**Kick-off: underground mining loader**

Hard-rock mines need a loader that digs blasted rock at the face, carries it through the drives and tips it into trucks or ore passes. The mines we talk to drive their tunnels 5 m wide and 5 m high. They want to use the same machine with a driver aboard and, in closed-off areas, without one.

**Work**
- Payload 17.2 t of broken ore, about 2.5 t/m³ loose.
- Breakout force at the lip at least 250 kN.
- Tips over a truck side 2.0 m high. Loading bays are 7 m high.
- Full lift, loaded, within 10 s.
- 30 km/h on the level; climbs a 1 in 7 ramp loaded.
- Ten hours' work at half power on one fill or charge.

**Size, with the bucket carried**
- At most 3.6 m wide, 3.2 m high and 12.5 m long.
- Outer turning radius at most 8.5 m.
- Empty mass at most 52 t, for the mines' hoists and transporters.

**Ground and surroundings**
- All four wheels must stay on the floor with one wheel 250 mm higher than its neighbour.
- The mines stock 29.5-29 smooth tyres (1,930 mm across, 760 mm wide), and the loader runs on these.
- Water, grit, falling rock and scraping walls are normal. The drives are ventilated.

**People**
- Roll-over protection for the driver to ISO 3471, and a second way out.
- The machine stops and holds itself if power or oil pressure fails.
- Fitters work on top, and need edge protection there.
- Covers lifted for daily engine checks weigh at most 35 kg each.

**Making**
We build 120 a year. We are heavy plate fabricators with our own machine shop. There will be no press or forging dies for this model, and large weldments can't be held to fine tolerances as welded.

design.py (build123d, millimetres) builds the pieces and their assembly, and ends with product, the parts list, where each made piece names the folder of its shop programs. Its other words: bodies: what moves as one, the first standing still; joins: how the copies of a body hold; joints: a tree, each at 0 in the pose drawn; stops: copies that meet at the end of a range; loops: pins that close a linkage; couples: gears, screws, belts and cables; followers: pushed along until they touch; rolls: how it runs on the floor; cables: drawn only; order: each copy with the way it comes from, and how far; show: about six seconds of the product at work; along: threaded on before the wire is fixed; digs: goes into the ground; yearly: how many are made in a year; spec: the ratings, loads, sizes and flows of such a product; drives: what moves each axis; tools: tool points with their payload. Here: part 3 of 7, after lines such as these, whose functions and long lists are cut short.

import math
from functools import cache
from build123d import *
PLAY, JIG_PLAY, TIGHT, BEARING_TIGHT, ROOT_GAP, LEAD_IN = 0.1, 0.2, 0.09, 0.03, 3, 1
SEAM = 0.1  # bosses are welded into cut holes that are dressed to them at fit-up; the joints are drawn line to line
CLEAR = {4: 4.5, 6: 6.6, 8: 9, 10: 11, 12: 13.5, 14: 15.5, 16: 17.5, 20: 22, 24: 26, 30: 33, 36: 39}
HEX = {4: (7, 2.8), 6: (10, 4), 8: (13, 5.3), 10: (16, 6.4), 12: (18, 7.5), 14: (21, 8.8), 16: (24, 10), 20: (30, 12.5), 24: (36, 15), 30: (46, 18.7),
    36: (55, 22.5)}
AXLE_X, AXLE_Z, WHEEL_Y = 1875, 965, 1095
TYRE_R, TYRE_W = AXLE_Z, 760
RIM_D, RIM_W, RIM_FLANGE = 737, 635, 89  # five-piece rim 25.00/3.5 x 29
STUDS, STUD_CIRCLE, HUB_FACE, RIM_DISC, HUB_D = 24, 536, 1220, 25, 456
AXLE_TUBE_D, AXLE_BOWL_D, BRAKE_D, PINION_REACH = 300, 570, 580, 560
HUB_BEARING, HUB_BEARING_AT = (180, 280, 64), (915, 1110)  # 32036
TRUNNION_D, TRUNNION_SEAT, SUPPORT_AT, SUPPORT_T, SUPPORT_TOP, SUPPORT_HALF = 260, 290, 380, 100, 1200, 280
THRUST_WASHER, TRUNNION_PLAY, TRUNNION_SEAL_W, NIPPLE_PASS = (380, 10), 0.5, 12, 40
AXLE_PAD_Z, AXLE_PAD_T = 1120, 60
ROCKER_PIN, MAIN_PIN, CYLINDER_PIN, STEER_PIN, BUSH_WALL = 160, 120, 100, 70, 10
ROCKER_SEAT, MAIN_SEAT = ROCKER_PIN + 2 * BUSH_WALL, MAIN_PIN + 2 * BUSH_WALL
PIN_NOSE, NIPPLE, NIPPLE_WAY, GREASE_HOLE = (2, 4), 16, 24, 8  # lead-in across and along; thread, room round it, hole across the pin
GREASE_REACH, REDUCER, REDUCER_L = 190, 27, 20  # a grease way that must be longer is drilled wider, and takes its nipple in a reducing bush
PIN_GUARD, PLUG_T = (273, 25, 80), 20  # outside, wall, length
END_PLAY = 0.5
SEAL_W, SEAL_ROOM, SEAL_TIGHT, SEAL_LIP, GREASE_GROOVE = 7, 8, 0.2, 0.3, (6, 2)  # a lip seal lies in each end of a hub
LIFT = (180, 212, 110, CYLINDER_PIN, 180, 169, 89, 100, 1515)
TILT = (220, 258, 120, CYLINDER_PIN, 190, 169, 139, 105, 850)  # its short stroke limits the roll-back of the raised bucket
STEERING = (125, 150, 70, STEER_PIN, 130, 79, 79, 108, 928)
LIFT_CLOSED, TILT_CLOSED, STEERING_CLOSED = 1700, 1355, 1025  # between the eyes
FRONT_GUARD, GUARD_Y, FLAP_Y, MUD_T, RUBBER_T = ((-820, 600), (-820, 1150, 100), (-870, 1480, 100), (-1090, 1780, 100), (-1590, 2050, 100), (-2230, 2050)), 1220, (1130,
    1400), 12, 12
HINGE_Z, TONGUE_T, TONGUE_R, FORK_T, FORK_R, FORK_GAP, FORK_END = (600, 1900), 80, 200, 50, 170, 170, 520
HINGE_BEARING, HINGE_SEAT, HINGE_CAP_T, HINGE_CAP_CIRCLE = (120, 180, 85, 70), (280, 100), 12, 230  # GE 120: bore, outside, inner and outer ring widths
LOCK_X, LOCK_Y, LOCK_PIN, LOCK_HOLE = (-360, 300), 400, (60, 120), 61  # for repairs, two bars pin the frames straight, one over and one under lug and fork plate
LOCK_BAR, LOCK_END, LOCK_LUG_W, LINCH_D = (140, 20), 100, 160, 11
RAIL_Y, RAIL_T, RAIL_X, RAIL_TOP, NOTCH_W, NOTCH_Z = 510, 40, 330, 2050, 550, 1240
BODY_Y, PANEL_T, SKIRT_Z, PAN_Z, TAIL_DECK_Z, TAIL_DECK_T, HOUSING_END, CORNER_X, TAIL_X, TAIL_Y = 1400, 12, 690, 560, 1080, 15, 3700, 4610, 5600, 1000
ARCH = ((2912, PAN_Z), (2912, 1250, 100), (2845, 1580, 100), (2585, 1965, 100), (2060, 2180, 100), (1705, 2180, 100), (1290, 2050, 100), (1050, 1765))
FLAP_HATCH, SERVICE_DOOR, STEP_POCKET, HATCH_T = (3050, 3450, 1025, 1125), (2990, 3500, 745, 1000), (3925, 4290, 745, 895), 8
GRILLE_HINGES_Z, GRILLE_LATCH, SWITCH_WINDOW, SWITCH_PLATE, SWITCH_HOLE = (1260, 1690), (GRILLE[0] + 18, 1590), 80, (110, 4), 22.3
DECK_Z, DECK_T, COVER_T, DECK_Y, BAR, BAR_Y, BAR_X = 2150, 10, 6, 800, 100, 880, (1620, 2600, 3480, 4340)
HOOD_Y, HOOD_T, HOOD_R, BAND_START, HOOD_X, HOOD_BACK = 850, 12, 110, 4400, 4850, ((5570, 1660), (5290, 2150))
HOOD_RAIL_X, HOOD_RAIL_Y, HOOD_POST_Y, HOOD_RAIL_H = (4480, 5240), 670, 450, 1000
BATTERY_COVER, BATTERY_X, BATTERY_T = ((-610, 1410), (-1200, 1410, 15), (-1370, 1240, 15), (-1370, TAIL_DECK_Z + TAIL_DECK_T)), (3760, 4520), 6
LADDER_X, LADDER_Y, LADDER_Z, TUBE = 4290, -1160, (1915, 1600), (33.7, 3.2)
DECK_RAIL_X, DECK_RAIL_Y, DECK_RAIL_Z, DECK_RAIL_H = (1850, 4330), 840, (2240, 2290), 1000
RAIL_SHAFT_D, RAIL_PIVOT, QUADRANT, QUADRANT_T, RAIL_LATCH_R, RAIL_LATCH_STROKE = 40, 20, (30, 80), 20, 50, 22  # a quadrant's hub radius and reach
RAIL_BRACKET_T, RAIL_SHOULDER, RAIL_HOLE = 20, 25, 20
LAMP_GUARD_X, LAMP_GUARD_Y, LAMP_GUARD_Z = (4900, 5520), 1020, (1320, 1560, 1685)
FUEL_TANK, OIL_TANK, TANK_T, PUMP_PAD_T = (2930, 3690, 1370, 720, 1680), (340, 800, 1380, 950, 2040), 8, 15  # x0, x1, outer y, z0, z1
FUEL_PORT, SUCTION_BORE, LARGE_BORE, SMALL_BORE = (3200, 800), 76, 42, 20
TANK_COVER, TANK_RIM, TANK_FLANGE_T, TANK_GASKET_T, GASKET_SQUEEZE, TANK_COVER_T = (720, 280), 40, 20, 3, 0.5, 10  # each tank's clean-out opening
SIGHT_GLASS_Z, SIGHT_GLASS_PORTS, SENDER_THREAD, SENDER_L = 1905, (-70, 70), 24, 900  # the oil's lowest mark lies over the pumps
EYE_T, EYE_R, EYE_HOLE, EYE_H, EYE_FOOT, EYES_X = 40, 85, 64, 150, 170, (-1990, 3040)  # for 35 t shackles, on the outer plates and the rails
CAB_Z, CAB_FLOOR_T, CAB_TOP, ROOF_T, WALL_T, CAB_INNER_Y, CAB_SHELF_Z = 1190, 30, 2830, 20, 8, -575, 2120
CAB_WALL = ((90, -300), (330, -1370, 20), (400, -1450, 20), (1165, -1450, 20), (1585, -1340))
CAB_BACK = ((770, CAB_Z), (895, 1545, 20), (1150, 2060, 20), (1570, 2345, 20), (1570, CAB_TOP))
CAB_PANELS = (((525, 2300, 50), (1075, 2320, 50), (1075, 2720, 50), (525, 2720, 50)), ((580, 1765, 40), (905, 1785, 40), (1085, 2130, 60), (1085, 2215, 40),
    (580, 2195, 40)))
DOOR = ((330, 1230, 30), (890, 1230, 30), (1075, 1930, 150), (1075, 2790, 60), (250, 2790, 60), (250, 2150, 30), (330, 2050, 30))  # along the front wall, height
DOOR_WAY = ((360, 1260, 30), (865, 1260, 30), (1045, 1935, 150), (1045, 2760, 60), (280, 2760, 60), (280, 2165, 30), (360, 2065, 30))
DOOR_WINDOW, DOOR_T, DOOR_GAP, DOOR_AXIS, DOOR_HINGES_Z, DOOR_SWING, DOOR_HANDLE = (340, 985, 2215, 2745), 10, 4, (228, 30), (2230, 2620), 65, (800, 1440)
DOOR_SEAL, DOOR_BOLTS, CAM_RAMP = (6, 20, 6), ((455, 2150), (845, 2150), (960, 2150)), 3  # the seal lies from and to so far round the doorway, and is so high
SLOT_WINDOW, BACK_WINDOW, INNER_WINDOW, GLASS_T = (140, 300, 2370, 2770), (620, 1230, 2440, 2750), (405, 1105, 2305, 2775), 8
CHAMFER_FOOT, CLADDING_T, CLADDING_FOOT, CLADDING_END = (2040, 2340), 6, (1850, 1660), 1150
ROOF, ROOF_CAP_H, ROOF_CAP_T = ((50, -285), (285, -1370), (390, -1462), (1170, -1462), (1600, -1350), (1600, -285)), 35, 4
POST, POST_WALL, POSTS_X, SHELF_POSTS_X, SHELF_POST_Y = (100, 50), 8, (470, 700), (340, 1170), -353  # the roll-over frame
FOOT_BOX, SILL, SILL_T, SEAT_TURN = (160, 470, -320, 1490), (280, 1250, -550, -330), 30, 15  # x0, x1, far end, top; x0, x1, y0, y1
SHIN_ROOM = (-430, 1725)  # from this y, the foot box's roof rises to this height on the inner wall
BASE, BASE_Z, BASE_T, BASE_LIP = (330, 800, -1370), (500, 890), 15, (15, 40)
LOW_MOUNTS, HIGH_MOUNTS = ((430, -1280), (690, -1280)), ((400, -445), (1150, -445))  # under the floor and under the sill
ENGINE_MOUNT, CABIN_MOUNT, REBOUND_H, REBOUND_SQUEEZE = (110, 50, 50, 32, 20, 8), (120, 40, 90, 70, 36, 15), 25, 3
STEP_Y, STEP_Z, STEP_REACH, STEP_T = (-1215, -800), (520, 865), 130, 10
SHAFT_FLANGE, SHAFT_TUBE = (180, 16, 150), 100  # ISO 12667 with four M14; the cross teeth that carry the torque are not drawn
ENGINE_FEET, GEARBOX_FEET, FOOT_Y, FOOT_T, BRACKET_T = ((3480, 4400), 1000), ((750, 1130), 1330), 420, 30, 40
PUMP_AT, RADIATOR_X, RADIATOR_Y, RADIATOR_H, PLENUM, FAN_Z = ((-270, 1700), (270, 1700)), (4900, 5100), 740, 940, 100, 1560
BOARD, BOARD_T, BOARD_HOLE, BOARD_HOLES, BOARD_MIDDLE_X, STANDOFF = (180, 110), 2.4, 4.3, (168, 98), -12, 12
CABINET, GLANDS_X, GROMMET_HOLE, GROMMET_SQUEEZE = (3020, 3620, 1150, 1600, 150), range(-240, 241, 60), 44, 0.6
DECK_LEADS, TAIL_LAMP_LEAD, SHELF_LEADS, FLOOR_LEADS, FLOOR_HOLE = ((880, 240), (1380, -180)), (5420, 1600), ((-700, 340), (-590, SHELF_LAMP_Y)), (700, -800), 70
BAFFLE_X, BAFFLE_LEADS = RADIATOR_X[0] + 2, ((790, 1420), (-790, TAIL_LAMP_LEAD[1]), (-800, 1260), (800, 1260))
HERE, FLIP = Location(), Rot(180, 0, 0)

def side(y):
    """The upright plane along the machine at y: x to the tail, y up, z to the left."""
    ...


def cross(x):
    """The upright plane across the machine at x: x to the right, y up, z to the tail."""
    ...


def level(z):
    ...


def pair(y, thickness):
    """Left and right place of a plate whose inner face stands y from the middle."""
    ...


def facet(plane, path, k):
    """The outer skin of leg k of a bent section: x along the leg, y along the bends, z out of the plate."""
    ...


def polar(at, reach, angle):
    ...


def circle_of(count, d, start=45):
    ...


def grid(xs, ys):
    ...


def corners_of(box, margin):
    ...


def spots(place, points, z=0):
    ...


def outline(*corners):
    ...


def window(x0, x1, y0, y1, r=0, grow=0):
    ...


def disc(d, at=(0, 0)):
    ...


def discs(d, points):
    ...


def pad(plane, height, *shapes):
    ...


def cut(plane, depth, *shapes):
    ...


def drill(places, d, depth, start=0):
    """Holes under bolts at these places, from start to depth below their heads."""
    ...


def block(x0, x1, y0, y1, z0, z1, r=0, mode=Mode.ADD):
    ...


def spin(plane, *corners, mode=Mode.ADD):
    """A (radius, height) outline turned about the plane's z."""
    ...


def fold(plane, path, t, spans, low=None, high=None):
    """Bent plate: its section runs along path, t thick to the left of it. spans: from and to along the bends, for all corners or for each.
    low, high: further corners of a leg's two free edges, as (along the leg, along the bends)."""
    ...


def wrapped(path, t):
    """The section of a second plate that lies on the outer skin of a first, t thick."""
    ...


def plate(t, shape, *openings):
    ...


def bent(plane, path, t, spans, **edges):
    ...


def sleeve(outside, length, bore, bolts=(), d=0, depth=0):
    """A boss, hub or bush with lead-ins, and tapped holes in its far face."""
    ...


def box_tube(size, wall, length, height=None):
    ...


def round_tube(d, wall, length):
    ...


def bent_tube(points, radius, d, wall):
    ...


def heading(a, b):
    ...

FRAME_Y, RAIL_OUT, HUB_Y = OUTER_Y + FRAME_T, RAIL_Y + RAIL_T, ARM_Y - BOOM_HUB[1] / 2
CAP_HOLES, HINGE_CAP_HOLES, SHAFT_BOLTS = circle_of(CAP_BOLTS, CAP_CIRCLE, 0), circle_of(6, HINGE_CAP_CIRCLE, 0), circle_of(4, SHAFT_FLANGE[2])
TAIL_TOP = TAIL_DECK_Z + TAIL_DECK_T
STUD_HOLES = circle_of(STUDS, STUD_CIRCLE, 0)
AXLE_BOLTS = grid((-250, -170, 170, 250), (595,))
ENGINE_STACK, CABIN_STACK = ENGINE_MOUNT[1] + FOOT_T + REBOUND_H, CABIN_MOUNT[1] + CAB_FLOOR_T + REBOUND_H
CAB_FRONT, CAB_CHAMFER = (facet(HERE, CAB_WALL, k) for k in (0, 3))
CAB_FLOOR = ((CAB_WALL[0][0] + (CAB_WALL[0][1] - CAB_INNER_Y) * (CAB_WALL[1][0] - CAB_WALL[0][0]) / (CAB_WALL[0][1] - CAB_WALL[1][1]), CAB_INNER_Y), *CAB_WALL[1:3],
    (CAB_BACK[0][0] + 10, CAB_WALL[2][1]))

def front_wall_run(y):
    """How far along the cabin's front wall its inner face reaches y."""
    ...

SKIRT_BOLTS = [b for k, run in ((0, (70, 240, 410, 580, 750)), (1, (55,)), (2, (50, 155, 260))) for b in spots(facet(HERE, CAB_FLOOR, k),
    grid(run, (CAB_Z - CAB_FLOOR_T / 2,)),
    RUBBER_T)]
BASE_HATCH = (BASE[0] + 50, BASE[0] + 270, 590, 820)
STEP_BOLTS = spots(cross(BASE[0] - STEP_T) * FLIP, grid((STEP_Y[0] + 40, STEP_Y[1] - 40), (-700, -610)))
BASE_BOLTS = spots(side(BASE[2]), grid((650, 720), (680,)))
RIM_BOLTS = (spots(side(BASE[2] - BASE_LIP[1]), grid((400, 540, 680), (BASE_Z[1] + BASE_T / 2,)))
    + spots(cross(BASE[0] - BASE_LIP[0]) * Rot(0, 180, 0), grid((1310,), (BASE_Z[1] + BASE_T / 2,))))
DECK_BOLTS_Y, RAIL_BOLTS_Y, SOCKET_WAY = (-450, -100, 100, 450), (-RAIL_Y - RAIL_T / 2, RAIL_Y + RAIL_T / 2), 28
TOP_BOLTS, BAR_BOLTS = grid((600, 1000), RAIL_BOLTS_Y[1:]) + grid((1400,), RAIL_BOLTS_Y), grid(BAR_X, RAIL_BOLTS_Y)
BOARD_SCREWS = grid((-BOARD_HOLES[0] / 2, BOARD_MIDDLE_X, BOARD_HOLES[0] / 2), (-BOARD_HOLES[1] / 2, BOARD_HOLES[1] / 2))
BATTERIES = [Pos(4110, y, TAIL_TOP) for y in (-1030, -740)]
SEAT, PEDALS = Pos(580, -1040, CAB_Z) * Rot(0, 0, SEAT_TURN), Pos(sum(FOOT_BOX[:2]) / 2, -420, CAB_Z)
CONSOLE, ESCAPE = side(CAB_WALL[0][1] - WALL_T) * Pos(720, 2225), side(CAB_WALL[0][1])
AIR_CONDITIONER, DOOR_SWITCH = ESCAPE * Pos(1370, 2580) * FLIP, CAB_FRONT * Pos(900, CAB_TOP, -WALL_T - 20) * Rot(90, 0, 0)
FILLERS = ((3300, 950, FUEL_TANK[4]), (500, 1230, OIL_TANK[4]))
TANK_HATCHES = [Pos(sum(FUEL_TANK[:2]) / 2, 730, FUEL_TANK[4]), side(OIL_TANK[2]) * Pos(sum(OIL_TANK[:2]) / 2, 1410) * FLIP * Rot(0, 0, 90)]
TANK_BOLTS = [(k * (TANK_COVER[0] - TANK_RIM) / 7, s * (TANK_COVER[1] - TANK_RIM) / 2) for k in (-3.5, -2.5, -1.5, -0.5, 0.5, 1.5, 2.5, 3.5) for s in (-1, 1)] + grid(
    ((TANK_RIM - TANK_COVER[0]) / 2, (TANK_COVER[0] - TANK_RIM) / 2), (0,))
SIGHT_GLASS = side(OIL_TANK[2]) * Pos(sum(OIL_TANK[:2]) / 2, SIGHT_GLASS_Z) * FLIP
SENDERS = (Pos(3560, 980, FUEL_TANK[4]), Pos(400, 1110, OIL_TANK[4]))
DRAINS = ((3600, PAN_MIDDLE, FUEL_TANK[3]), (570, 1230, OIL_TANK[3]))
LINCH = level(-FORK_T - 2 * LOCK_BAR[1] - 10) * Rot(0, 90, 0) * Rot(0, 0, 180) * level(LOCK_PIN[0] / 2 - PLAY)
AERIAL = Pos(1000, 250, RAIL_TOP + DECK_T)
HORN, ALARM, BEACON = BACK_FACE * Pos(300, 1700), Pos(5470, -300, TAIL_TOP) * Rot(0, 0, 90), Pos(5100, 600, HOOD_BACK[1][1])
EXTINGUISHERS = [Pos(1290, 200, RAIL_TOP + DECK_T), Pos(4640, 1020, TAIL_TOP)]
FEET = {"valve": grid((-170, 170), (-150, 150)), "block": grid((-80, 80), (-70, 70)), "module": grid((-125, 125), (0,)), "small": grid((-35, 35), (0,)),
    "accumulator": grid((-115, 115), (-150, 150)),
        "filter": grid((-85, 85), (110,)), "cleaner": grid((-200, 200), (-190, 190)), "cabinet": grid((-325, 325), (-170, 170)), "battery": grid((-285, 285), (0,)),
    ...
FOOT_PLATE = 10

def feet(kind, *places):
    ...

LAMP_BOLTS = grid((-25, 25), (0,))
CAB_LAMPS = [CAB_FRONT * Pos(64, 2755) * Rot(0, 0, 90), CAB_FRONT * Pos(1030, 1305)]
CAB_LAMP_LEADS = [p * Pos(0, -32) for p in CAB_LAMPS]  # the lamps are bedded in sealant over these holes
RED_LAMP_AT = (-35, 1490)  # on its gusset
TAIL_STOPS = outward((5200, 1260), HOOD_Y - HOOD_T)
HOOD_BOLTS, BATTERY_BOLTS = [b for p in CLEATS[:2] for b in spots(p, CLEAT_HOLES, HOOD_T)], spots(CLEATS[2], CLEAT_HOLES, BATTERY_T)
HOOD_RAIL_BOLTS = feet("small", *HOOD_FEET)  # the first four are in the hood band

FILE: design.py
def deck_cover(length, half, *openings):
    """One of two halves, with a hand hole; one fitter lifts it."""
    slots = [window(x - 10, x + 10, 130, 380, 8) for x in (length / 2 + 100 * k for k in range(-2, 3))]
    return plate(COVER_T, window(2, length - 2, 2, half, 15), *slots, window(length / 2 - 60, length / 2 + 60, half - 80, half - 45, 15), *openings,
        *discs(CLEAR[10], grid((20, length - 20), DECK_BOLTS_Y[2:])))


def make_front_cover():
    return deck_cover(BAR_X[1] - BAR_X[0], RAIL_OUT - 5)


def make_middle_cover():
    x = EYES_X[1] - BAR_X[1]
    return deck_cover(BAR_X[2] - BAR_X[1], DECK_Y, window(x - EYE_FOOT + 30, x + EYE_FOOT - 30, RAIL_Y, RAIL_OUT, 15, 10))


def make_engine_cover():
    return deck_cover(BAR_X[3] - BAR_X[2], DECK_Y)


def make_gearbox_cover():
    """It is notched round the cabin's mount, and slides out to the right."""
    x, y = HIGH_MOUNTS[1]
    return plate(DECK_T, window(FORK_END + 20, BAR_X[0] - 60, -RAIL_OUT, RAIL_OUT, 15), window(x - 80, x + 80, -RAIL_OUT - 80, y + 80, 60),
        *discs(GROMMET_HOLE, DECK_LEADS), *discs(CLEAR[12], TOP_BOLTS), *discs(8, [tuple(b.position)[:2] for b in feet("aerial", AERIAL) + feet("extinguisher",
            EXTINGUISHERS[0])]))


def hood_section(foot):
    return (HOOD_Y, foot), (HOOD_Y, HOOD_BACK[1][1], HOOD_R), (-HOOD_Y, HOOD_BACK[1][1], HOOD_R), (-HOOD_Y, foot)


def make_hood():
    (back, knee), (top, height) = HOOD_BACK
    with BuildPart() as part:
        fold(cross(0), hood_section(TAIL_TOP), HOOD_T, [(HOOD_X, x) for x in (back, top + 40, top + 40, back)],
            high={0: [(knee - TAIL_TOP, back)], 2: [(height - knee, back)]})
        for face in pair(HOOD_Y - HOOD_T, HOOD_T):
            cut(face, HOOD_T, window(4930, 4970, 1850, 2000, 18), disc(GROMMET_HOLE, TAIL_LAMP_LEAD))
        for place in TAIL_STOPS:
            cut(place, HOOD_T, disc(SWITCH_WINDOW))
        drill(HOOD_BOLTS, CLEAR[12], HOOD_T)
        drill(HOOD_RAIL_BOLTS[4:], 12, FOOT_PLATE + HOOD_T)
        drill(feet("alarm", BEACON), 8, FOOT_PLATE + HOOD_T)
        drill([BEACON], 16, HOOD_T)  # the beacon is bedded in sealant over its lead
    return part.part


def make_hood_band():
    with BuildPart() as part:
        fold(cross(0), hood_section(1960), HOOD_T, (BAND_START, HOOD_X))
        drill(HOOD_RAIL_BOLTS[:4], 12, FOOT_PLATE + HOOD_T)
    return part.part


def make_baffle():
    """It shuts the gap round the cooler, so that the fan's air cannot turn back."""
    y, top = HOOD_Y - HOOD_T, HOOD_BACK[1][1] - HOOD_T
    return plate(6, outline((y, TAIL_TOP), (y, top, HOOD_R), (-y, top, HOOD_R), (-y, TAIL_TOP)), window(-RADIATOR_Y, RADIATOR_Y, 0, TAIL_TOP + RADIATOR_H, 45, 5),
        *discs(GROMMET_HOLE, BAFFLE_LEADS))


def make_tail_grille():
    (back, knee), (top, height) = HOOD_BACK
    path, half = ((back - 10, TAIL_TOP), (back - 10, knee - 5, 30), (top + 20, height - 60)), HOOD_Y - HOOD_T
    with BuildPart() as part:
        fold(side(0), path, 10, [(-half, half), (-half, half), (60 - half, half - 60)], low={1: [(410, -half)]}, high={1: [(410, half)]})
        for k in (0, 1):
            cut(facet(side(0), path, k), -10, *(window(s, s + 20, y, y + 460) for s in range(80, 430, 32) for y in (-730, -230, 270)))
    return part.part


def make_lamp_guard():
    z, half = LAMP_GUARD_Z, (LAMP_GUARD_X[1] - LAMP_GUARD_X[0]) / 2
    with BuildPart() as part:
        fold(cross(0), ((-HOOD_Y, z[2]), (-LAMP_GUARD_Y, z[2], 20), (-LAMP_GUARD_Y, z[1])), 10, (-half, half))
        cut(side(-LAMP_GUARD_Y), -10, *(window(x - 15, x + 15, z[1] + 15, z[2] - 62, 10) for x in range(-210, 211, 70)))  # short of the bend
    return part.part


def make_lamp_gusset():
    z, w = LAMP_GUARD_Z, LAMP_GUARD_Y - HOOD_Y
    return plate(10, outline((-w / 2, z[0]), (20 - w / 2, z[0]), (w / 2 - 10, z[1] - 30), (w / 2 - 10, z[2] - 10, 20), (-w / 2, z[2] - 10)),
        *discs(CLEAR[8], [(u + x, v) for u, v in ((0, z[1] + 40), RED_LAMP_AT) for x, _ in LAMP_BOLTS]))


def make_battery_cover():
    with BuildPart() as part:
        fold(cross(0), BATTERY_COVER, BATTERY_T, BATTERY_X)
        drill(BATTERY_BOLTS, CLEAR[12], BATTERY_T)
        cut(facet(cross(0), BATTERY_COVER, 1), -BATTERY_T, *discs(24, [(50 + 35 * row, BATTERY_X[0] + 70 + 40 * k + 20 * (row % 2)) for row in range(5)
            for k in range(16)]))
    return part.part


def make_battery_end():
    y, z = BATTERIES[0].position.Y + 130, BATTERY_COVER[0][1] - BATTERY_T
    return plate(6, outline((y, TAIL_TOP), (y, z), (BATTERY_COVER[1][0] + 3, z, 15), (BATTERY_COVER[2][0] + 6, BATTERY_COVER[2][1] - 3, 15),
        (BATTERY_COVER[3][0] + 6, TAIL_TOP)))


def make_foot_strip():
    return plate(10, window(BATTERY_X[0] + 10, LADDER_X - 25, LADDER_Y - 25, LADDER_Y + 35, 5))


LADDER = ((HOUSING_END + PANEL_T, LADDER_Y, LADDER_Z[0]), (LADDER_X, LADDER_Y, LADDER_Z[0]), (LADDER_X, LADDER_Y, BATTERY_COVER[0][1] + 5))
STEP_RAIL = [(BASE[0] - STEP_T - reach, y, z) for y, way in ((STEP_Y[0] + 90, 1), (STEP_Y[1] - 40, -1)) for reach, z in ((0, 780), (150, 780), (150, 960))[::way]]
RAIL_SHAFT_L, RAIL_LEG = DECK_RAIL_X[1] - DECK_RAIL_X[0] - 2 * END_PLAY, 100
RAIL_HOOP = [(x, y, 0) for x, way in ((0, 1), (RAIL_SHAFT_L - 2 * RAIL_LEG, -1)) for y in (RAIL_SHAFT_D / 2, DECK_RAIL_H)[::way]]
TUBE_BEND, STEP_TUBE, STEP_BEND = 75, (25, 3), 50
RUNG_L, KNEE_RAIL_L = LADDER_X - LADDER[0][0] - TUBE[0] / 2, RAIL_HOOP[2][0] - TUBE[0]


def make_ladder_rail():
    return bent_tube(LADDER, TUBE_BEND, *TUBE)


def make_ladder_rung():
    return round_tube(*TUBE, RUNG_L)


def make_rail_hoop():
    return bent_tube(RAIL_HOOP, TUBE_BEND, *TUBE)


def make_knee_rail():  # its ends and the rung's are square, not coped, and the weld fills the gap
    return round_tube(*TUBE, KNEE_RAIL_L)


def make_hood_rail():
    """It guards the hood's sides and back, and is open to the engine deck."""
    (front, back), y, foot = HOOD_RAIL_X, HOOD_RAIL_Y, HOOD_BACK[1][1] + FOOT_PLATE
    top = HOOD_BACK[1][1] + HOOD_RAIL_H - TUBE[0] / 2
    return bent_tube([(front, -y, foot), (front, -y, top), (back, -y, top), (back, y, top), (front, y, top), (front, y, foot)], TUBE_BEND, *TUBE)


def make_hood_knee_rail():
    """It passes behind the two posts."""
    front, back, y, z = HOOD_RAIL_X[0] + TUBE[0] / 2, HOOD_RAIL_X[1] + TUBE[0], HOOD_RAIL_Y, HOOD_BACK[1][1] + HOOD_RAIL_H / 2
    return bent_tube([(front, -y, z), (back, -y, z), (back, y, z), (front, y, z)], TUBE_BEND, *TUBE)


def make_hood_post():
    return round_tube(*TUBE, HOOD_RAIL_H - TUBE[0] - FOOT_PLATE)


def make_rail_foot():
    return plate(FOOT_PLATE, window(-55, 55, -30, 30, 8), *discs(CLEAR[12], FEET["small"]))


def make_rail_shaft():
    with BuildPart() as part:
        extrude(disc(RAIL_SHAFT_D), RAIL_SHAFT_L)
        drill([level(RAIL_SHAFT_L), FLIP], 16, 32)
    return part.part


def make_rail_quadrant():
    """One edge lies on the stop when the rail is folded, the other when it stands; the latch drops into a hole in both places."""
    hub, reach = QUADRANT
    return plate(QUADRANT_T, outline((-hub, -hub, hub + 2), (reach, -hub, 5), (reach, reach, 70), (-hub, reach, 5)), disc(RAIL_SHAFT_D + SEAM),
        *discs(RAIL_HOLE, ((RAIL_LATCH_R, 0), (0, RAIL_LATCH_R))))


def make_rail_stop():
    return plate(QUADRANT_T, window(-QUADRANT[1], QUADRANT[1], -QUADRANT[0] - 25, -QUADRANT[0]))


def rail_bracket(foot, holes):
    return plate(RAIL_BRACKET_T, outline((-40, foot), (40, foot), (40, holes[-1] + 35, 35), (-40, holes[-1] + 35, 35)), *discs(RAIL_HOLE, grid((0,), holes)))


def make_rail_bracket():
    """The left rail turns in its lower hole and the right rail in the upper one, so that they fold over each other."""
    return rail_bracket(ARCH[4][1], DECK_RAIL_Z)


def make_latch_bracket():
    """The hole above a rail's pivot takes its latch."""
    return rail_bracket(DECK_Z, (*DECK_RAIL_Z, DECK_RAIL_Z[1] + RAIL_LATCH_R))


def make_rail_saddle():
    """It guides the middle of a deck rail's shaft."""
    half, top = RAIL_SHAFT_D / 2 + 1, DECK_RAIL_Z[1] + 25
    return plate(20, window(-40, 40, DECK_Z, top), window(-half, half, DECK_RAIL_Z[0] - half, top + 2 * half, half - 1))


def tank_cover_outline():
    return window(-TANK_COVER[0] / 2, TANK_COVER[0] / 2, -TANK_COVER[1] / 2, TANK_COVER[1] / 2, 25)


def tank_opening():
    return window(-TANK_COVER[0] / 2, TANK_COVER[0] / 2, -TANK_COVER[1] / 2, TANK_COVER[1] / 2, 40, -TANK_RIM)


def make_tank_flange():
    """It is seal-welded inside and out, so the tank's wall shuts its threads."""
    return plate(TANK_FLANGE_T, tank_cover_outline(), tank_opening(), *discs(10, TANK_BOLTS))


def make_tank_cover():
    return plate(TANK_COVER_T, tank_cover_outline(), *discs(CLEAR[10], TANK_BOLTS))


def make_fuel_tank():
    x0, x1, y, z0, z1 = FUEL_TANK
    with BuildPart() as part:
        fold(cross(0), ((RAIL_OUT, z0), (y, z0, 20), (y, z1, 20), (RAIL_OUT, z1)), TANK_T, (x0, x1))
        cut(level(z1), -TANK_T, disc(80, FILLERS[0][:2]))
        cut(TANK_HATCHES[0], -TANK_T, tank_opening())
        drill(SENDERS[:1], SENDER_THREAD, TANK_T)
        cut(level(z0), TANK_T, disc(SMALL_BORE, DRAINS[0][:2]))
    return part.part


def make_fuel_tank_end():
    _, _, y, z0, z1 = FUEL_TANK
    return plate(TANK_T, outline((RAIL_OUT, z0 + TANK_T), (y - TANK_T, z0 + TANK_T, 20), (y - TANK_T, z1 - TANK_T, 20), (RAIL_OUT, z1 - TANK_T)))


OIL_WALL = ((OIL_TANK[1], RAIL_OUT), (OIL_TANK[1], OIL_TANK[2], 70), (OIL_TANK[0], OIL_TANK[2], 70), (OIL_TANK[0], RAIL_OUT))


def make_oil_tank():
    with BuildPart() as part:
        fold(HERE, OIL_WALL, TANK_T, (OIL_TANK[3] + 12, OIL_TANK[4] - 12))
        cut(TANK_HATCHES[1], -TANK_T, tank_opening())
        cut(SIGHT_GLASS, -TANK_T, *discs(SMALL_BORE, grid((0,), SIGHT_GLASS_PORTS)))
    return part.part


def make_oil_tank_floor():
    return plate(12, outline(*OIL_WALL), disc(SMALL_BORE, DRAINS[1][:2]))


def make_oil_tank_lid():
    return plate(12, outline(*OIL_WALL), disc(80, FILLERS[1][:2]), disc(SENDER_THREAD, tuple(SENDERS[1].position)[:2]))


def make_pump_pad():
    """It carries the greasing pump, so that no bolt pierces the tank."""
    return plate(PUMP_PAD_T, window(-155, 155, -40, 40, 10), *discs(10, FEET["grease"]))


# ======== Cabin and its base

BASE_WALL = ((BASE[0], -RAIL_OUT), (BASE[0], BASE[2], 30), (BASE[1], BASE[2]), (BASE[1], -RAIL_OUT))


def make_base_wall():
    with BuildPart() as part:
        fold(HERE, BASE_WALL[:3], 12, (BASE_Z[0] + BASE_T, BASE_Z[1]))
        cut(side(BASE[2]), -12, window(*BASE_HATCH, 15, -36))
        drill(spots(side(BASE[2]), corners_of(BASE_HATCH, 18)), 10, 12)
        drill(STEP_BOLTS, 12, STEP_T + 12)
        drill(BASE_BOLTS, 12, 12)
    return part.part


def make_base_back():
    return plate(12, window(BASE[2] + 12, -RAIL_OUT, BASE_Z[0] + BASE_T, BASE_Z[1]))


def make_base_floor():
    return plate(BASE_T, outline(*BASE_WALL))


def make_base_top():
    (x0, x1, y), (end, edge) = BASE, BASE_LIP
    with BuildPart() as part:
        pad(level(BASE_Z[1]), BASE_T, outline((x0 - end, -RAIL_OUT), (x0 - end, y - edge, 70), (x1 + end, y - edge, 20), (x1 + end, -RAIL_OUT)))
        cut(level(BASE_Z[1]), BASE_T, *discs(PEDESTAL_D + SEAM, LOW_MOUNTS))
        drill(RIM_BOLTS, 8, 22)
    return part.part


def make_base_hatch():
    return plate(HATCH_T, window(*BASE_HATCH, 10), *discs(CLEAR[10], corners_of(BASE_HATCH, 18)))


PEDESTAL_D, PEDESTAL_L = CABIN_MOUNT[0], CAB_Z - CAB_FLOOR_T - CABIN_MOUNT[1] - BASE_Z[0] - BASE_T


def make_cabin_pedestal():
    with BuildPart() as part:
        extrude(disc(PEDESTAL_D), PEDESTAL_L)
        drill([level(PEDESTAL_L)], CABIN_MOUNT[4], 65)
    return part.part


def make_step():
    with BuildPart() as part:
        fold(side(0), ((BASE[0] - STEP_REACH, STEP_Z[0]), (BASE[0], STEP_Z[0], 25), (BASE[0], STEP_Z[1])), STEP_T, (-STEP_Y[1], -STEP_Y[0]))
        drill(STEP_BOLTS, CLEAR[12], STEP_T)
    return part.part


def make_step_rail():
    return bent_tube(STEP_RAIL, STEP_BEND, *STEP_TUBE)


FOOT_WALL = ((FOOT_BOX[1], CAB_INNER_Y), (FOOT_BOX[1], FOOT_BOX[2], 20), (FOOT_BOX[0], FOOT_BOX[2], 20), (FOOT_BOX[0], CAB_INNER_Y))


def outer_skin(path):
    return [(*c[:2], c[2] + WALL_T) if c[2:] else c for c in path]


def make_foot_box():
    """It reaches through the left rail and gives the driver's legs their room."""
    (y, z), top = SHIN_ROOM, FOOT_BOX[3] - WALL_T
    with BuildPart() as part:
        fold(HERE, FOOT_WALL, WALL_T, (CAB_Z, z))
        cut(cross(FOOT_BOX[0]), FOOT_BOX[1] - FOOT_BOX[0], outline((CAB_INNER_Y, z), (y, top, 20 + WALL_T), (FOOT_BOX[2], top), (FOOT_BOX[2], z)))
    return part.part


def make_foot_box_roof():
    (y, z), top = SHIN_ROOM, FOOT_BOX[3] - WALL_T
    return bent(cross(0), ((CAB_INNER_Y, z), (y, top, 20), (FOOT_BOX[2], top)), WALL_T, FOOT_BOX[:2])


def make_cabin_floor():
    with BuildPart() as part:
        pad(level(CAB_Z), -CAB_FLOOR_T, outline(*outer_skin(CAB_FLOOR), (CAB_FLOOR[-1][0], CAB_INNER_Y), *outer_skin(FOOT_WALL)))
        cut(level(CAB_Z), -CAB_FLOOR_T, *discs(CABIN_MOUNT[2] + 1, LOW_MOUNTS), disc(FLOOR_HOLE, FLOOR_LEADS))
        drill(feet("seat", SEAT) + feet("pedals", PEDALS), 10, FOOT_PLATE + CAB_FLOOR_T)
        drill(SKIRT_BOLTS, 8, RUBBER_T + 20)
    return part.part


def make_cabin_skirt():
    with BuildPart() as part:
        fold(HERE, wrapped(CAB_FLOOR, WALL_T), RUBBER_T, (BASE_Z[1] + BASE_T + 7, CAB_Z))
        drill(SKIRT_BOLTS, 10, RUBBER_T)
    return part.part

def make_cabin_wall():
    """Its inner edge follows the inner wall, butts on it and is welded all the way up."""
    x, shelf, (low, high) = CAB_WALL[2][0], CAB_SHELF_Z + WALL_T, (front_wall_run(y - WALL_T) for y in (CAB_INNER_Y, CAB_WALL[0][1]))
    with BuildPart() as part:
        fold(HERE, CAB_WALL, WALL_T, [(z, CAB_TOP) for z in (CAB_Z, CAB_Z, CAB_Z, *CHAMFER_FOOT)], low={2: [(u + 10 - x, z) for u, z, *_ in CAB_BACK[:2]]})
        cut(CAB_FRONT, -WALL_T, outline(*DOOR_WAY), outline((-10, CAB_Z), (low, CAB_Z), (low, shelf, 20 + WALL_T), (high, shelf, 21), (high, CAB_TOP), (-10, CAB_TOP)))
        u0, u1, z0, z1 = SLOT_WINDOW
        bars = [window(u0, u1, z, z, grow=8) for z in (z0 + (z1 - z0) / 3, z1 - (z1 - z0) / 3)]
        cut(CAB_CHAMFER, -WALL_T, *(window(*SLOT_WINDOW, (u1 - u0) / 2 - 5) - bars).faces())
        drill([b for p in CAB_LAMPS for b in spots(p, LAMP_BOLTS)], CLEAR[8], WALL_T)
        drill(CAB_LAMP_LEADS, 12, WALL_T)
    return part.part


def make_cabin_cladding():
    """It wraps round the front corner."""
    (high, low), corner = CLADDING_FOOT, CAB_WALL[2]
    path = wrapped((polar(CAB_WALL[1], 12, heading(CAB_WALL[1], corner)), corner, (CLADDING_END, corner[1])), WALL_T)
    with BuildPart() as part:
        fold(HERE, path, CLADDING_T, [(z, CAB_TOP) for z in (CHAMFER_FOOT[0], high - 20, high)], low={0: [(200, low), (CLADDING_END - corner[0] - 90, low)]})
        cut(side(corner[1]), CLADDING_T, *(outline(*p) for p in CAB_PANELS))
    return part.part


def make_corner_cladding():
    """The surround of the corner window."""
    (u0, u1, *_), end = SLOT_WINDOW, math.dist(CAB_WALL[3][:2], CAB_WALL[4])
    foot = lambda u: (u, CHAMFER_FOOT[0] + 10 + (CHAMFER_FOOT[1] - CHAMFER_FOOT[0]) * u / end)
    return plate(CLADDING_T, outline(foot(8), foot(end - 4), (end - 4, CAB_TOP), (8, CAB_TOP)), window(*SLOT_WINDOW, (u1 - u0) / 2 + 15, 25))


def make_cabin_back():
    """Its step stands on the inner wall's shelf."""
    step = (CAB_SHELF_Z + WALL_T - CAB_BACK[2][1]) / math.sin(math.radians(heading(*CAB_BACK[2:4])))
    inner, outer, wide, tip = WALL_T - CAB_INNER_Y, -CAB_WALL[2][1] - WALL_T, WALL_T - CAB_WALL[0][1], -CAB_WALL[4][1] - 6
    with BuildPart() as part:
        fold(side(0), CAB_BACK, WALL_T, [(inner, outer), (inner, outer), (inner, outer), (wide, tip), (wide, tip)], low={2: [(step, inner, 28), (step, wide, 36)]})
        cut(facet(side(0), CAB_BACK, 3), -WALL_T, window(BACK_WINDOW[2] - CAB_BACK[3][1], BACK_WINDOW[3] - CAB_BACK[3][1], *BACK_WINDOW[:2], 50))
    return part.part


def make_cabin_inner_wall():
    y, low, high = CAB_WALL[0][1], CAB_FLOOR[0][0], CAB_WALL[0][0] + 2
    path = ((CAB_INNER_Y, CAB_Z), (CAB_INNER_Y, CAB_SHELF_Z, 20), (y, CAB_SHELF_Z, 20), (y, CAB_TOP))
    with BuildPart() as part:
        fold(cross(0), path, WALL_T, [(low, 780), (low, 1270), (high, 1270), (high, CAB_WALL[4][0])],
            high={0: [(z - CAB_Z, x + 10) for x, z, _ in CAB_BACK[1:3]], 2: [(CAB_BACK[3][1] - CAB_SHELF_Z, CAB_WALL[4][0])]})
        cut(side(y), WALL_T, window(*INNER_WINDOW, 60))
        cut(AIR_CONDITIONER, -WALL_T, *(window(-100, 100, z, z + 30, 12) for z in (-160, -110, 30, 80, 130)))
        cut(side(CAB_INNER_Y), WALL_T, window(FOOT_BOX[0] + WALL_T, FOOT_BOX[1] - WALL_T, CAB_Z - 50, SHIN_ROOM[1] - 5, 10))
        cut(level(CAB_SHELF_Z), WALL_T, *discs(CABIN_MOUNT[0] + 6, HIGH_MOUNTS))
        drill(feet("conditioner", AIR_CONDITIONER), 10, FOOT_PLATE + WALL_T)
        drill(feet("console", CONSOLE), 8, FOOT_PLATE + WALL_T)
    return part.part


POST_Y = CAB_WALL[2][1] + WALL_T + POST[1] / 2
POST_L, SHELF_POST_L, ROOF_BEAM_L = CAB_TOP - CAB_Z, CAB_TOP - CAB_SHELF_Z - WALL_T, CAB_WALL[0][1] - WALL_T - POST_Y - POST[1] / 2


def make_cabin_post():
    return box_tube(POST[0], POST_WALL, POST_L, POST[1])


def make_shelf_post():
    return box_tube(POST[0], POST_WALL, SHELF_POST_L, POST[1])


def make_roof_beam():
    return box_tube(POST[0], POST_WALL, ROOF_BEAM_L, POST[1])


def make_cabin_sill():
    return plate(SILL_T, window(*SILL, 20), *discs(CABIN_MOUNT[2] + 1, HIGH_MOUNTS))


def make_cabin_roof():
    with BuildPart() as part:
        pad(level(CAB_TOP), ROOF_T, outline(*((*c, 20) for c in ROOF)))
        drill(feet("small", DOOR_SWITCH), 8, FOOT_PLATE + 15)
    return part.part


def make_roof_cap():
    """A sheet with its edges bent down at 45 degrees; their corners are welded."""
    h, t, inset, count = ROOF_CAP_H, ROOF_CAP_T, 8, len(ROOF)
    path, flat = ((inset + h + 30, h), (inset + h, h, t), (inset + t * math.sqrt(0.5), t * math.sqrt(0.5))), inset + h + 2 * t * math.tan(math.pi / 8)
    headings = [heading(a, b) for a, b in zip(ROOF, ROOF[1:] + ROOF[:1])]
    mitres = [math.tan(math.radians((headings[k] - headings[k - 1]) % 360 / 2)) for k in range(count)]
    with BuildPart() as part:
        pad(level(h), -t, outline(*(polar(polar(c, flat * m, a), flat, a + 90) for c, m, a in zip(ROOF, mitres, headings))))
        for k, corner in enumerate(ROOF):
            length, ahead = math.dist(corner, ROOF[(k + 1) % count]), mitres[(k + 1) % count]
            spans = [(depth * mitres[k] + 0.5, length - depth * ahead - 0.5) for depth in (path[0][0], flat, inset + 2 * t)]
            fold(Pos(*corner) * Rot(0, 0, headings[k]) * cross(0), path, t, spans)
    return part.part


def make_door_gutter():
    return plate(20, outline((380, 0), (930, 0), (900, 45, 10), (410, 45, 10)))


def make_gutter_end():
    return plate(30, outline((975, 0), (1065, 0), (1055, 40, 10), (985, 40, 10)))


def make_door():
    with BuildPart() as part:
        extrude(outline(*DOOR), DOOR_T)
        cut(HERE, DOOR_T, window(*DOOR_WINDOW, 45, -40), disc(30, DOOR_HANDLE), disc(12, WIPER_AT), *discs(8, [*WIPER_BOLTS, *DOOR_BOLTS]),
            *discs(6, [(DOOR_HANDLE[0] + x, DOOR_HANDLE[1] + y) for x, y in LATCH_BOLTS]))
    return part.part


WIPER_AT, LATCH_BOLTS = (610, 2110), grid((-50,), (-75, 75))
WIPER_PIVOTS, WIPER_REACH, WIPER_SWEEP = grid((WIPER_AT[0] - 25, WIPER_AT[0] + 20), (WIPER_AT[1],)), (-200, 290), 70
WIPER_TIPS = [(x + WIPER_REACH[0], y + WIPER_REACH[1]) for x, y in WIPER_PIVOTS]
WIPER_BOLTS = grid((WIPER_AT[0] - 90, WIPER_AT[0] + 90), (WIPER_AT[1],))


def make_window_frame():
    u0, u1, z0, z1 = DOOR_WINDOW
    return plate(6, outline((u0 - 45, z1 + 35, 60), (u0 - 45, z0 - 20, 20), (u0 + 10, z0 - 110, 10), (u0 + 50, z0 - 30), (u1 - 10, z0 - 30), (u1 + 10, z0 - 110, 10),
        (u1 + 70, z0 - 90, 20), (u1 + 70, z1 + 35, 60)), window(*DOOR_WINDOW, 80, 1))


def make_window_gasket():
    return plate(10, window(*DOOR_WINDOW, 80), window(*DOOR_WINDOW, 55, -25))


def make_door_stop():
    """Its tail meets the wall when the door stands open."""
    tip, face = polar((0, 0), 2 * DOOR_AXIS[1], 210 - DOOR_SWING), DOOR_GAP + DOOR_T - DOOR_AXIS[1]
    return plate(20, outline((30, face), (62, face), (62, face + 15), (10, 45), (tip[0] + 12, tip[1] + 16), tip, (0, 22), (30, 10)))


def make_relay_board():
    return plate(BOARD_T, window(-BOARD[0] / 2, BOARD[0] / 2, -BOARD[1] / 2, BOARD[1] / 2), *discs(BOARD_HOLE, BOARD_SCREWS))


# ======== Bought units, to their outer sizes

@cache
def make_bolt(d, length):
    flats, height = HEX[d]
    with BuildPart() as part:
        extrude(outline(*circle_of(6, flats / math.cos(math.pi / 6), 0)), height)
        extrude(disc(d), -length)
    return part.part


@cache
def make_grease_nipple():
    with BuildPart() as part:
        extrude(outline(*circle_of(6, 17 / math.cos(math.pi / 6), 0)), 5)
        spin(HERE, (0, -8), (NIPPLE / 2, -8), (NIPPLE / 2, 0), (4, 5), (2.4, 8), (3.25, 9.5), (2, 12), (0, 12))
    return part.part


def make_reducing_bush():
    return plate(REDUCER_L, disc(REDUCER), disc(NIPPLE))


def lip_seal(shaft, seat, width):
    """Its case is tight in the seat; its lip, at the outer face, presses on the shaft."""
    with BuildPart() as part:
        spin(HERE, (shaft / 2 + 2, 0), ((seat + SEAL_TIGHT) / 2, 0), ((seat + SEAL_TIGHT) / 2, width), (shaft / 2 - SEAL_LIP, width))
    return part.part


def make_main_seal():
    return lip_seal(MAIN_PIN, MAIN_SEAT, SEAL_W)


def make_rocker_seal():
    return lip_seal(ROCKER_PIN, ROCKER_SEAT, SEAL_W)


def make_trunnion_seal():
    return lip_seal(TRUNNION_D, TRUNNION_SEAT, TRUNNION_SEAL_W)


def make_guard_plug():
    return plate(PLUG_T, disc(PIN_GUARD[0] - 2 * PIN_GUARD[1] + GROMMET_SQUEEZE))


def make_shoulder_screw():
    with BuildPart() as part:
        spin(HERE, (0, -22), (8, -22), (8, 0), ((RAIL_PIVOT - PLAY) / 2, 0), ((RAIL_PIVOT - PLAY) / 2, RAIL_SHOULDER), (15, RAIL_SHOULDER), (15, RAIL_SHOULDER + 14, 1),
            (0, RAIL_SHOULDER + 14))
        cut(level(RAIL_SHOULDER + 14), -8, outline(*circle_of(6, 10 / math.cos(math.pi / 6), 0)))
    return part.part


def make_latch_barrel():
    return sleeve(32, 60, RAIL_PIVOT - 2 * JIG_PLAY + PLAY)


def make_latch_bolt():
    """A spring in its barrel shoots it home."""
    r, tip = RAIL_PIVOT / 2 - JIG_PLAY, -RAIL_BRACKET_T - QUADRANT_T
    with BuildPart() as part:
        spin(HERE, (0, tip), (r - 2, tip), (r, tip + 3), (r, 60), (14, 60), (14, 72), (21, 78), (21, 92, 6), (0, 92))
    return part.part


def make_lock_pin():
    r, length = LOCK_PIN[0] / 2 - PLAY, LOCK_PIN[1]
    with BuildPart() as part:
        spin(HERE, (0, -length), (r - 4, -length), (r, 6 - length), (r, 0), (r + 8, 0), (r + 8, 13), (0, 13))
        cut(LINCH, -2 * LOCK_PIN[0], disc(LINCH_D + 2 * JIG_PLAY))
    return part.part


def make_linch_pin():
    """Its spring ring is drawn snapped down"""
    with BuildPart() as part:
        extrude(disc(LINCH_D), -LOCK_PIN[0] - 15)
        extrude(disc(LINCH_D + 5), 14)
        pad(Pos(-24, 0, 10 - LOCK_PIN[0] / 2 - 14) * Rot(0, 90, 0), 4, disc(LOCK_PIN[0] + 24) - disc(LOCK_PIN[0] + 16))
        block(-24, 0, -3, 3, 4, 10)
    return part.part


def make_wheel_nut():
    return plate(21.5, outline(*circle_of(6, HEX[24][0] / math.cos(math.pi / 6), 0)), disc(24))


def foot_plate(kind, d, margin=20):
    xs, ys = zip(*FEET[kind])
    pad(HERE, FOOT_PLATE, window(min(xs), max(xs), min(ys), max(ys), 8, margin))
    cut(HERE, FOOT_PLATE, *discs(CLEAR[d], FEET[kind]))


def make_tyre():
    bead, half, seat = RIM_W / 2, TYRE_W / 2, RIM_D / 2
    skin = [(seat, bead), (seat + RIM_FLANGE + 2, bead), (seat + RIM_FLANGE + 12, bead + 28), (530, half - 13, 150), (585, half - 8), (592, half - 2), (700, half, 900),
        (800, half - 6),
        (806, half - 14), (TYRE_R - 18, half - 32, 12), (TYRE_R, half - 110, 200)]
    room = [(seat, bead - 50), (560, half - 75, 150), (TYRE_R - 130, half - 80, 130)]
    both = lambda half_section: [(r, WHEEL_Y + z, *c) for r, z, *c in half_section] + [(r, WHEEL_Y - z, *c) for r, z, *c in half_section[::-1]]
    with BuildPart() as part:
        spin(HERE, *both(skin), *both(room)[::-1])
        for s in (-1, 1):  # wear gauges in the shoulders
            cut(level(WHEEL_Y + s * (half - 50)), s * 50, *(Rot(0, 0, 60 * k + 15) * window(TYRE_R - 95, TYRE_R + 20, -14, 14, 10) for k in range(6)))
    return part.part


def make_rim():
    seat, top, a, b = RIM_D / 2, RIM_D / 2 + RIM_FLANGE, WHEEL_Y - RIM_W / 2, WHEEL_Y + RIM_W / 2
    with BuildPart() as part:
        spin(HERE, (seat - 22, a - 25), (top, a - 25, 8), (top, a), (seat, a), (seat, b), (top, b), (top, b + 32, 12), (top - 25, b + 32, 10), (top - 40, b + 14, 8),
            (seat + 18, b + 14), (seat + 14, b + 34, 5), (seat - 10, b + 34, 5),
             (seat - 12, b + 14), (seat - 22, b + 14), (seat - 24, b + 26, 3), (seat - 45, b + 26, 8), (seat - 45, b - 40), (seat - 22, b - 80),
             (seat - 22, HUB_FACE + RIM_DISC), (HUB_D / 2 + 0.5, HUB_FACE + RIM_DISC), (HUB_D / 2 + 0.5, HUB_FACE), (seat - 22, HUB_FACE))
        cut(level(HUB_FACE), RIM_DISC, *discs(CLEAR[24], STUD_HOLES))
        for turn in (40, 220):
            pad(Rot(0, 0, turn) * level(b + 26), 22, window(seat - 40, seat - 14, -55, 55, 8))  # driver keys of the lock ring
    return part.part


def axle_blank():
    """Bowl, tubes, brake housings and spindles; the pinion points to -x."""
    bowl, tube, brake, spindle = AXLE_BOWL_D / 2, AXLE_TUBE_D / 2, BRAKE_D / 2, HUB_BEARING[0] / 2
    skin = [(bowl, 130, 80), (tube, 285, 60), (tube, 665), (brake, 665, 15), (brake, 900), (225, 900), (225, 885), (brake - 20, 885), (brake - 20, 700),
        (spindle + 10, 700), (spindle + 10, HUB_BEARING_AT[0]), (spindle, HUB_BEARING_AT[0]),
            (spindle, 1174), (spindle + 10, 1174), (spindle + 10, 1215), (200, 1215), (200, 1330), (176, 1330), (176, 1235), (30 + PLAY / 2, 1235), (30 + PLAY / 2, 1200),
            (45, 1200), (45, 620), (tube - 70, 580), (tube - 70, 240), (bowl - 35, 110)]
    spin(side(0), *skin, *[(r, -z, *c) for r, z, *c in skin[::-1]])
    pad(cross(40 - PINION_REACH), PINION_REACH - 280, disc(TRUNNION_D - 20))


def pinion_way():
    cut(cross(-PINION_REACH), PINION_REACH - 150, disc(90 + PLAY))
    cut(cross(-290), 140, disc(150))


def make_front_axle():
    with BuildPart() as part:
        axle_blank()
        for s in (-1, 1):
            block(-320, 320, *sorted((s * 465, s * 650)), 70, AXLE_PAD_Z - AXLE_Z, 15)
        cut(side(580), 1160, disc(AXLE_TUBE_D - 140))
        pinion_way()
        drill(PAD_TAPS, 30, 70)
    return part.part


PAD_TAPS = [Pos(x, s * y, AXLE_PAD_Z - AXLE_Z) for s in (-1, 1) for x, y in AXLE_BOLTS]


def make_rear_axle():
    shoulder = SUPPORT_AT - THRUST_WASHER[1] - END_PLAY
    with BuildPart() as part:
        axle_blank()
        for way in (HERE, Rot(0, 0, 180)):
            spin(way * cross(0), (0, 245), (THRUST_WASHER[0] / 2, 245), (THRUST_WASHER[0] / 2, shoulder), (TRUNNION_D / 2 - PLAY / 2, shoulder),
                (TRUNNION_D / 2 - PLAY / 2, SUPPORT_AT + SUPPORT_T + 8), (TRUNNION_D / 2 - 3, SUPPORT_AT + SUPPORT_T + 12), (0, SUPPORT_AT + SUPPORT_T + 12))
        pinion_way()
    return part.part


def make_wheel_hub():
    """Hub, planet carrier and cover, with the wheel studs."""
    r, seat = HUB_D / 2, HUB_BEARING[1] / 2
    with BuildPart() as part:
        spin(HERE, (seat + 10, 740), (170, 740), (170, 890), (224, 890), (224, 1180), (300, 1180), (300, HUB_FACE), (r, HUB_FACE), (r, 1375, 12), (185, 1375),
            (180, 1383), (105, 1383), (100, 1391), (45, 1391), (42, 1398), (0, 1398),
             (0, 1345), (205, 1345), (205, 1200), (seat, 1200), (seat, HUB_BEARING_AT[1]), (seat - 10, HUB_BEARING_AT[1]),
             (seat - 10, HUB_BEARING_AT[0] + HUB_BEARING[2]), (seat, HUB_BEARING_AT[0] + HUB_BEARING[2]), (seat, 900), (seat + 10, 900))
        pad(level(HUB_FACE), RIM_DISC + 32, *discs(24, STUD_HOLES))
        pad(level(1345), -105, *discs(50, PLANETS))
        pad(level(1383), 10, *(Pos(*p) * outline(*circle_of(6, 30, 0)) for p in circle_of(2, 290, 60)))  # filling and draining plugs
    return part.part


PLANETS = circle_of(3, 211, 0)


def make_planet_wheel():
    return plate(85, disc(139), disc(50))


def make_hub_bearing_cone():
    return sleeve(228, HUB_BEARING[2], HUB_BEARING[0])


def make_hub_bearing_cup():
    return sleeve(HUB_BEARING[1], HUB_BEARING[2], 228 + PLAY)


def brake_comb(root, tip, back, start):
    teeth = [p for k in range(5) for p in ((root, start + 20 * k), (tip, start + 20 * k), (tip, start + 20 * k + 9.5), (root, start + 20 * k + 9.5))]
    with BuildPart() as part:
        spin(HERE, (back, 775), (root, 775), *teeth, (root, 885), (back, 885))
    return part.part


def make_friction_discs():
    return brake_comb(178, 255, 170, 785 - 0.01)


def make_brake_plates():
    return brake_comb(BRAKE_D / 2 - 30, 185, BRAKE_D / 2 - 20, 775.01)


def make_brake_piston():
    """The piston and the springs that press it on the discs."""
    with BuildPart() as part:
        spin(HERE, (190, 745), (BRAKE_D / 2 - 20, 745), (BRAKE_D / 2 - 20, 775), (190, 775))
        pad(level(700), 45, *(disc(50, p) - disc(28, p) for p in circle_of(12, 455)))
    return part.part


def half_shaft(*inner):
    with BuildPart() as part:
        spin(HERE, *inner, (35, 1199.5), (30, 1199.5), (30, 1235.5), (35.9, 1235.5), (35.9, 1330), (0, 1330))  # the sun wheel at its end
    return part.part


def make_half_shaft():
    return half_shaft((0, 100.2), (35, 100.2))


def make_differential():
    """One half shaft with the differential case and crown wheel. The front axle is the rear one's gear set turned round, so there it lies on the right."""
    return half_shaft((0, -100), (110, -100), (130, 0), (130, 65.2), (235, 65.2), (235, 100), (35, 100))


def flange_disc(plane):
    """A companion flange whose face lies on the plane, tapped for the shaft's bolts."""
    pad(plane, -SHAFT_FLANGE[1] - 4, disc(SHAFT_FLANGE[0]) - discs(14, SHAFT_BOLTS))


def make_axle_pinion():
    with BuildPart() as part:
        spin(cross(0), (0, 20 - PINION_REACH), (45, 20 - PINION_REACH), (45, -255), (65, -255), (65, -160), (0, -160))
        flange_disc(cross(-PINION_REACH) * FLIP)
    return part.part


def cylinder_barrel(bore, outside, rod, pin, eye, width, _, neck, end):
    with BuildPart() as part:
        spin(Rot(0, 90, 0), (0, eye / 2 - 10), (width / 2 - 5, eye / 2 - 10), (width / 2 - 5, neck), (outside / 2, neck + 25), (outside / 2, end - 10),
            (outside / 2 - 10, end), (rod / 2 + PLAY / 2, end), (rod / 2 + PLAY / 2, end - 85), (bore / 2, end - 85), (bore / 2, neck + 35), (0, neck + 35))
        pad(level(-width / 2), width, disc(eye) - disc(pin))
        for x in (neck + 60, end - 110):
            pad(Pos(x, outside / 2 - 8, 0) * Rot(-90, 0, 0), 50, window(-30, 30, -30, 30, 5))  # port blocks
    return part.part


def cylinder_rod(bore, outside, rod, pin, eye, _, width, neck, end, shortest):
    piston = shortest - neck - 35
    with BuildPart() as part:
        spin(Rot(0, -90, 0), (0, pin / 2 + 5), (width / 2 - 5, pin / 2 + 5), (width / 2 - 5, eye / 2 + 15), (rod / 2, eye / 2 + 40), (rod / 2, piston - 75),
            (bore / 2 - PLAY / 2, piston - 75), (bore / 2 - PLAY / 2, piston), (0, piston))
        pad(level(-width / 2), width, disc(eye) - disc(pin))
    return part.part


def make_lift_barrel():
    with BuildPart() as part:
        block(130, 220, 70, 165, -75, 75, 5)  # load-holding and suspension valves
        cut(cross(130), 90, disc(LIFT[1] - 2))
        add(cylinder_barrel(*LIFT))
    return part.part


def make_lift_rod():
    return cylinder_rod(*LIFT, LIFT_CLOSED)


def make_tilt_barrel():
    return cylinder_barrel(*TILT)


def make_tilt_rod():
    return cylinder_rod(*TILT, TILT_CLOSED)


def make_steering_barrel():
    return cylinder_barrel(*STEERING)


def make_steering_rod():
    return cylinder_rod(*STEERING, STEERING_CLOSED)


def make_hinge_bearing_inner():
    half = HINGE_BEARING[2] / 2
    with BuildPart() as part:
        Sphere(80)
        block(-90, 90, -90, 90, -half, half, mode=Mode.INTERSECT)
        cut(level(-half), 2 * half, disc(MAIN_PIN))
    return part.part


def make_hinge_bearing_outer():
    with BuildPart() as part:
        Cylinder(HINGE_BEARING[1] / 2, HINGE_BEARING[3])
        Sphere(80 + PLAY / 2, mode=Mode.SUBTRACT)
    return part.part


def mount_rubber(mount, plate_t):
    """Its spigot stands in the plate that it carries."""
    outside, height, spigot, tube, *_ = mount
    top = height + plate_t - 4
    with BuildPart() as part:
        spin(HERE, (tube / 2, 0), (outside / 2, 0), (outside / 2, height), (spigot / 2, height), (spigot / 2, top - 2), (spigot / 2 - 2, top), (tube / 2, top))
    return part.part


def rebound_rubber(mount):
    """It is drawn at its free height; the washer squeezes it."""
    return plate(REBOUND_H + REBOUND_SQUEEZE, disc(mount[0] - 10), disc(mount[3]))


def mount_sleeve(mount, stack):
    """The bolt is tightened on its tube, not on the rubber."""
    outside, _, _, tube, bolt, washer = mount
    with BuildPart() as part:
        extrude(disc(tube), stack)
        pad(level(stack), washer, disc(outside))
        cut(HERE, stack + washer, disc(CLEAR[bolt]))
    return part.part


def make_rubber_mount():
    return mount_rubber(ENGINE_MOUNT, FOOT_T)


def make_rebound_rubber():
    return rebound_rubber(ENGINE_MOUNT)


def make_mount_sleeve():
    return mount_sleeve(ENGINE_MOUNT, ENGINE_STACK)


def make_cabin_mount():
    return mount_rubber(CABIN_MOUNT, CAB_FLOOR_T)


def make_cabin_rebound_rubber():
    return rebound_rubber(CABIN_MOUNT)


def make_cabin_sleeve():
    return mount_sleeve(CABIN_MOUNT, CABIN_STACK)
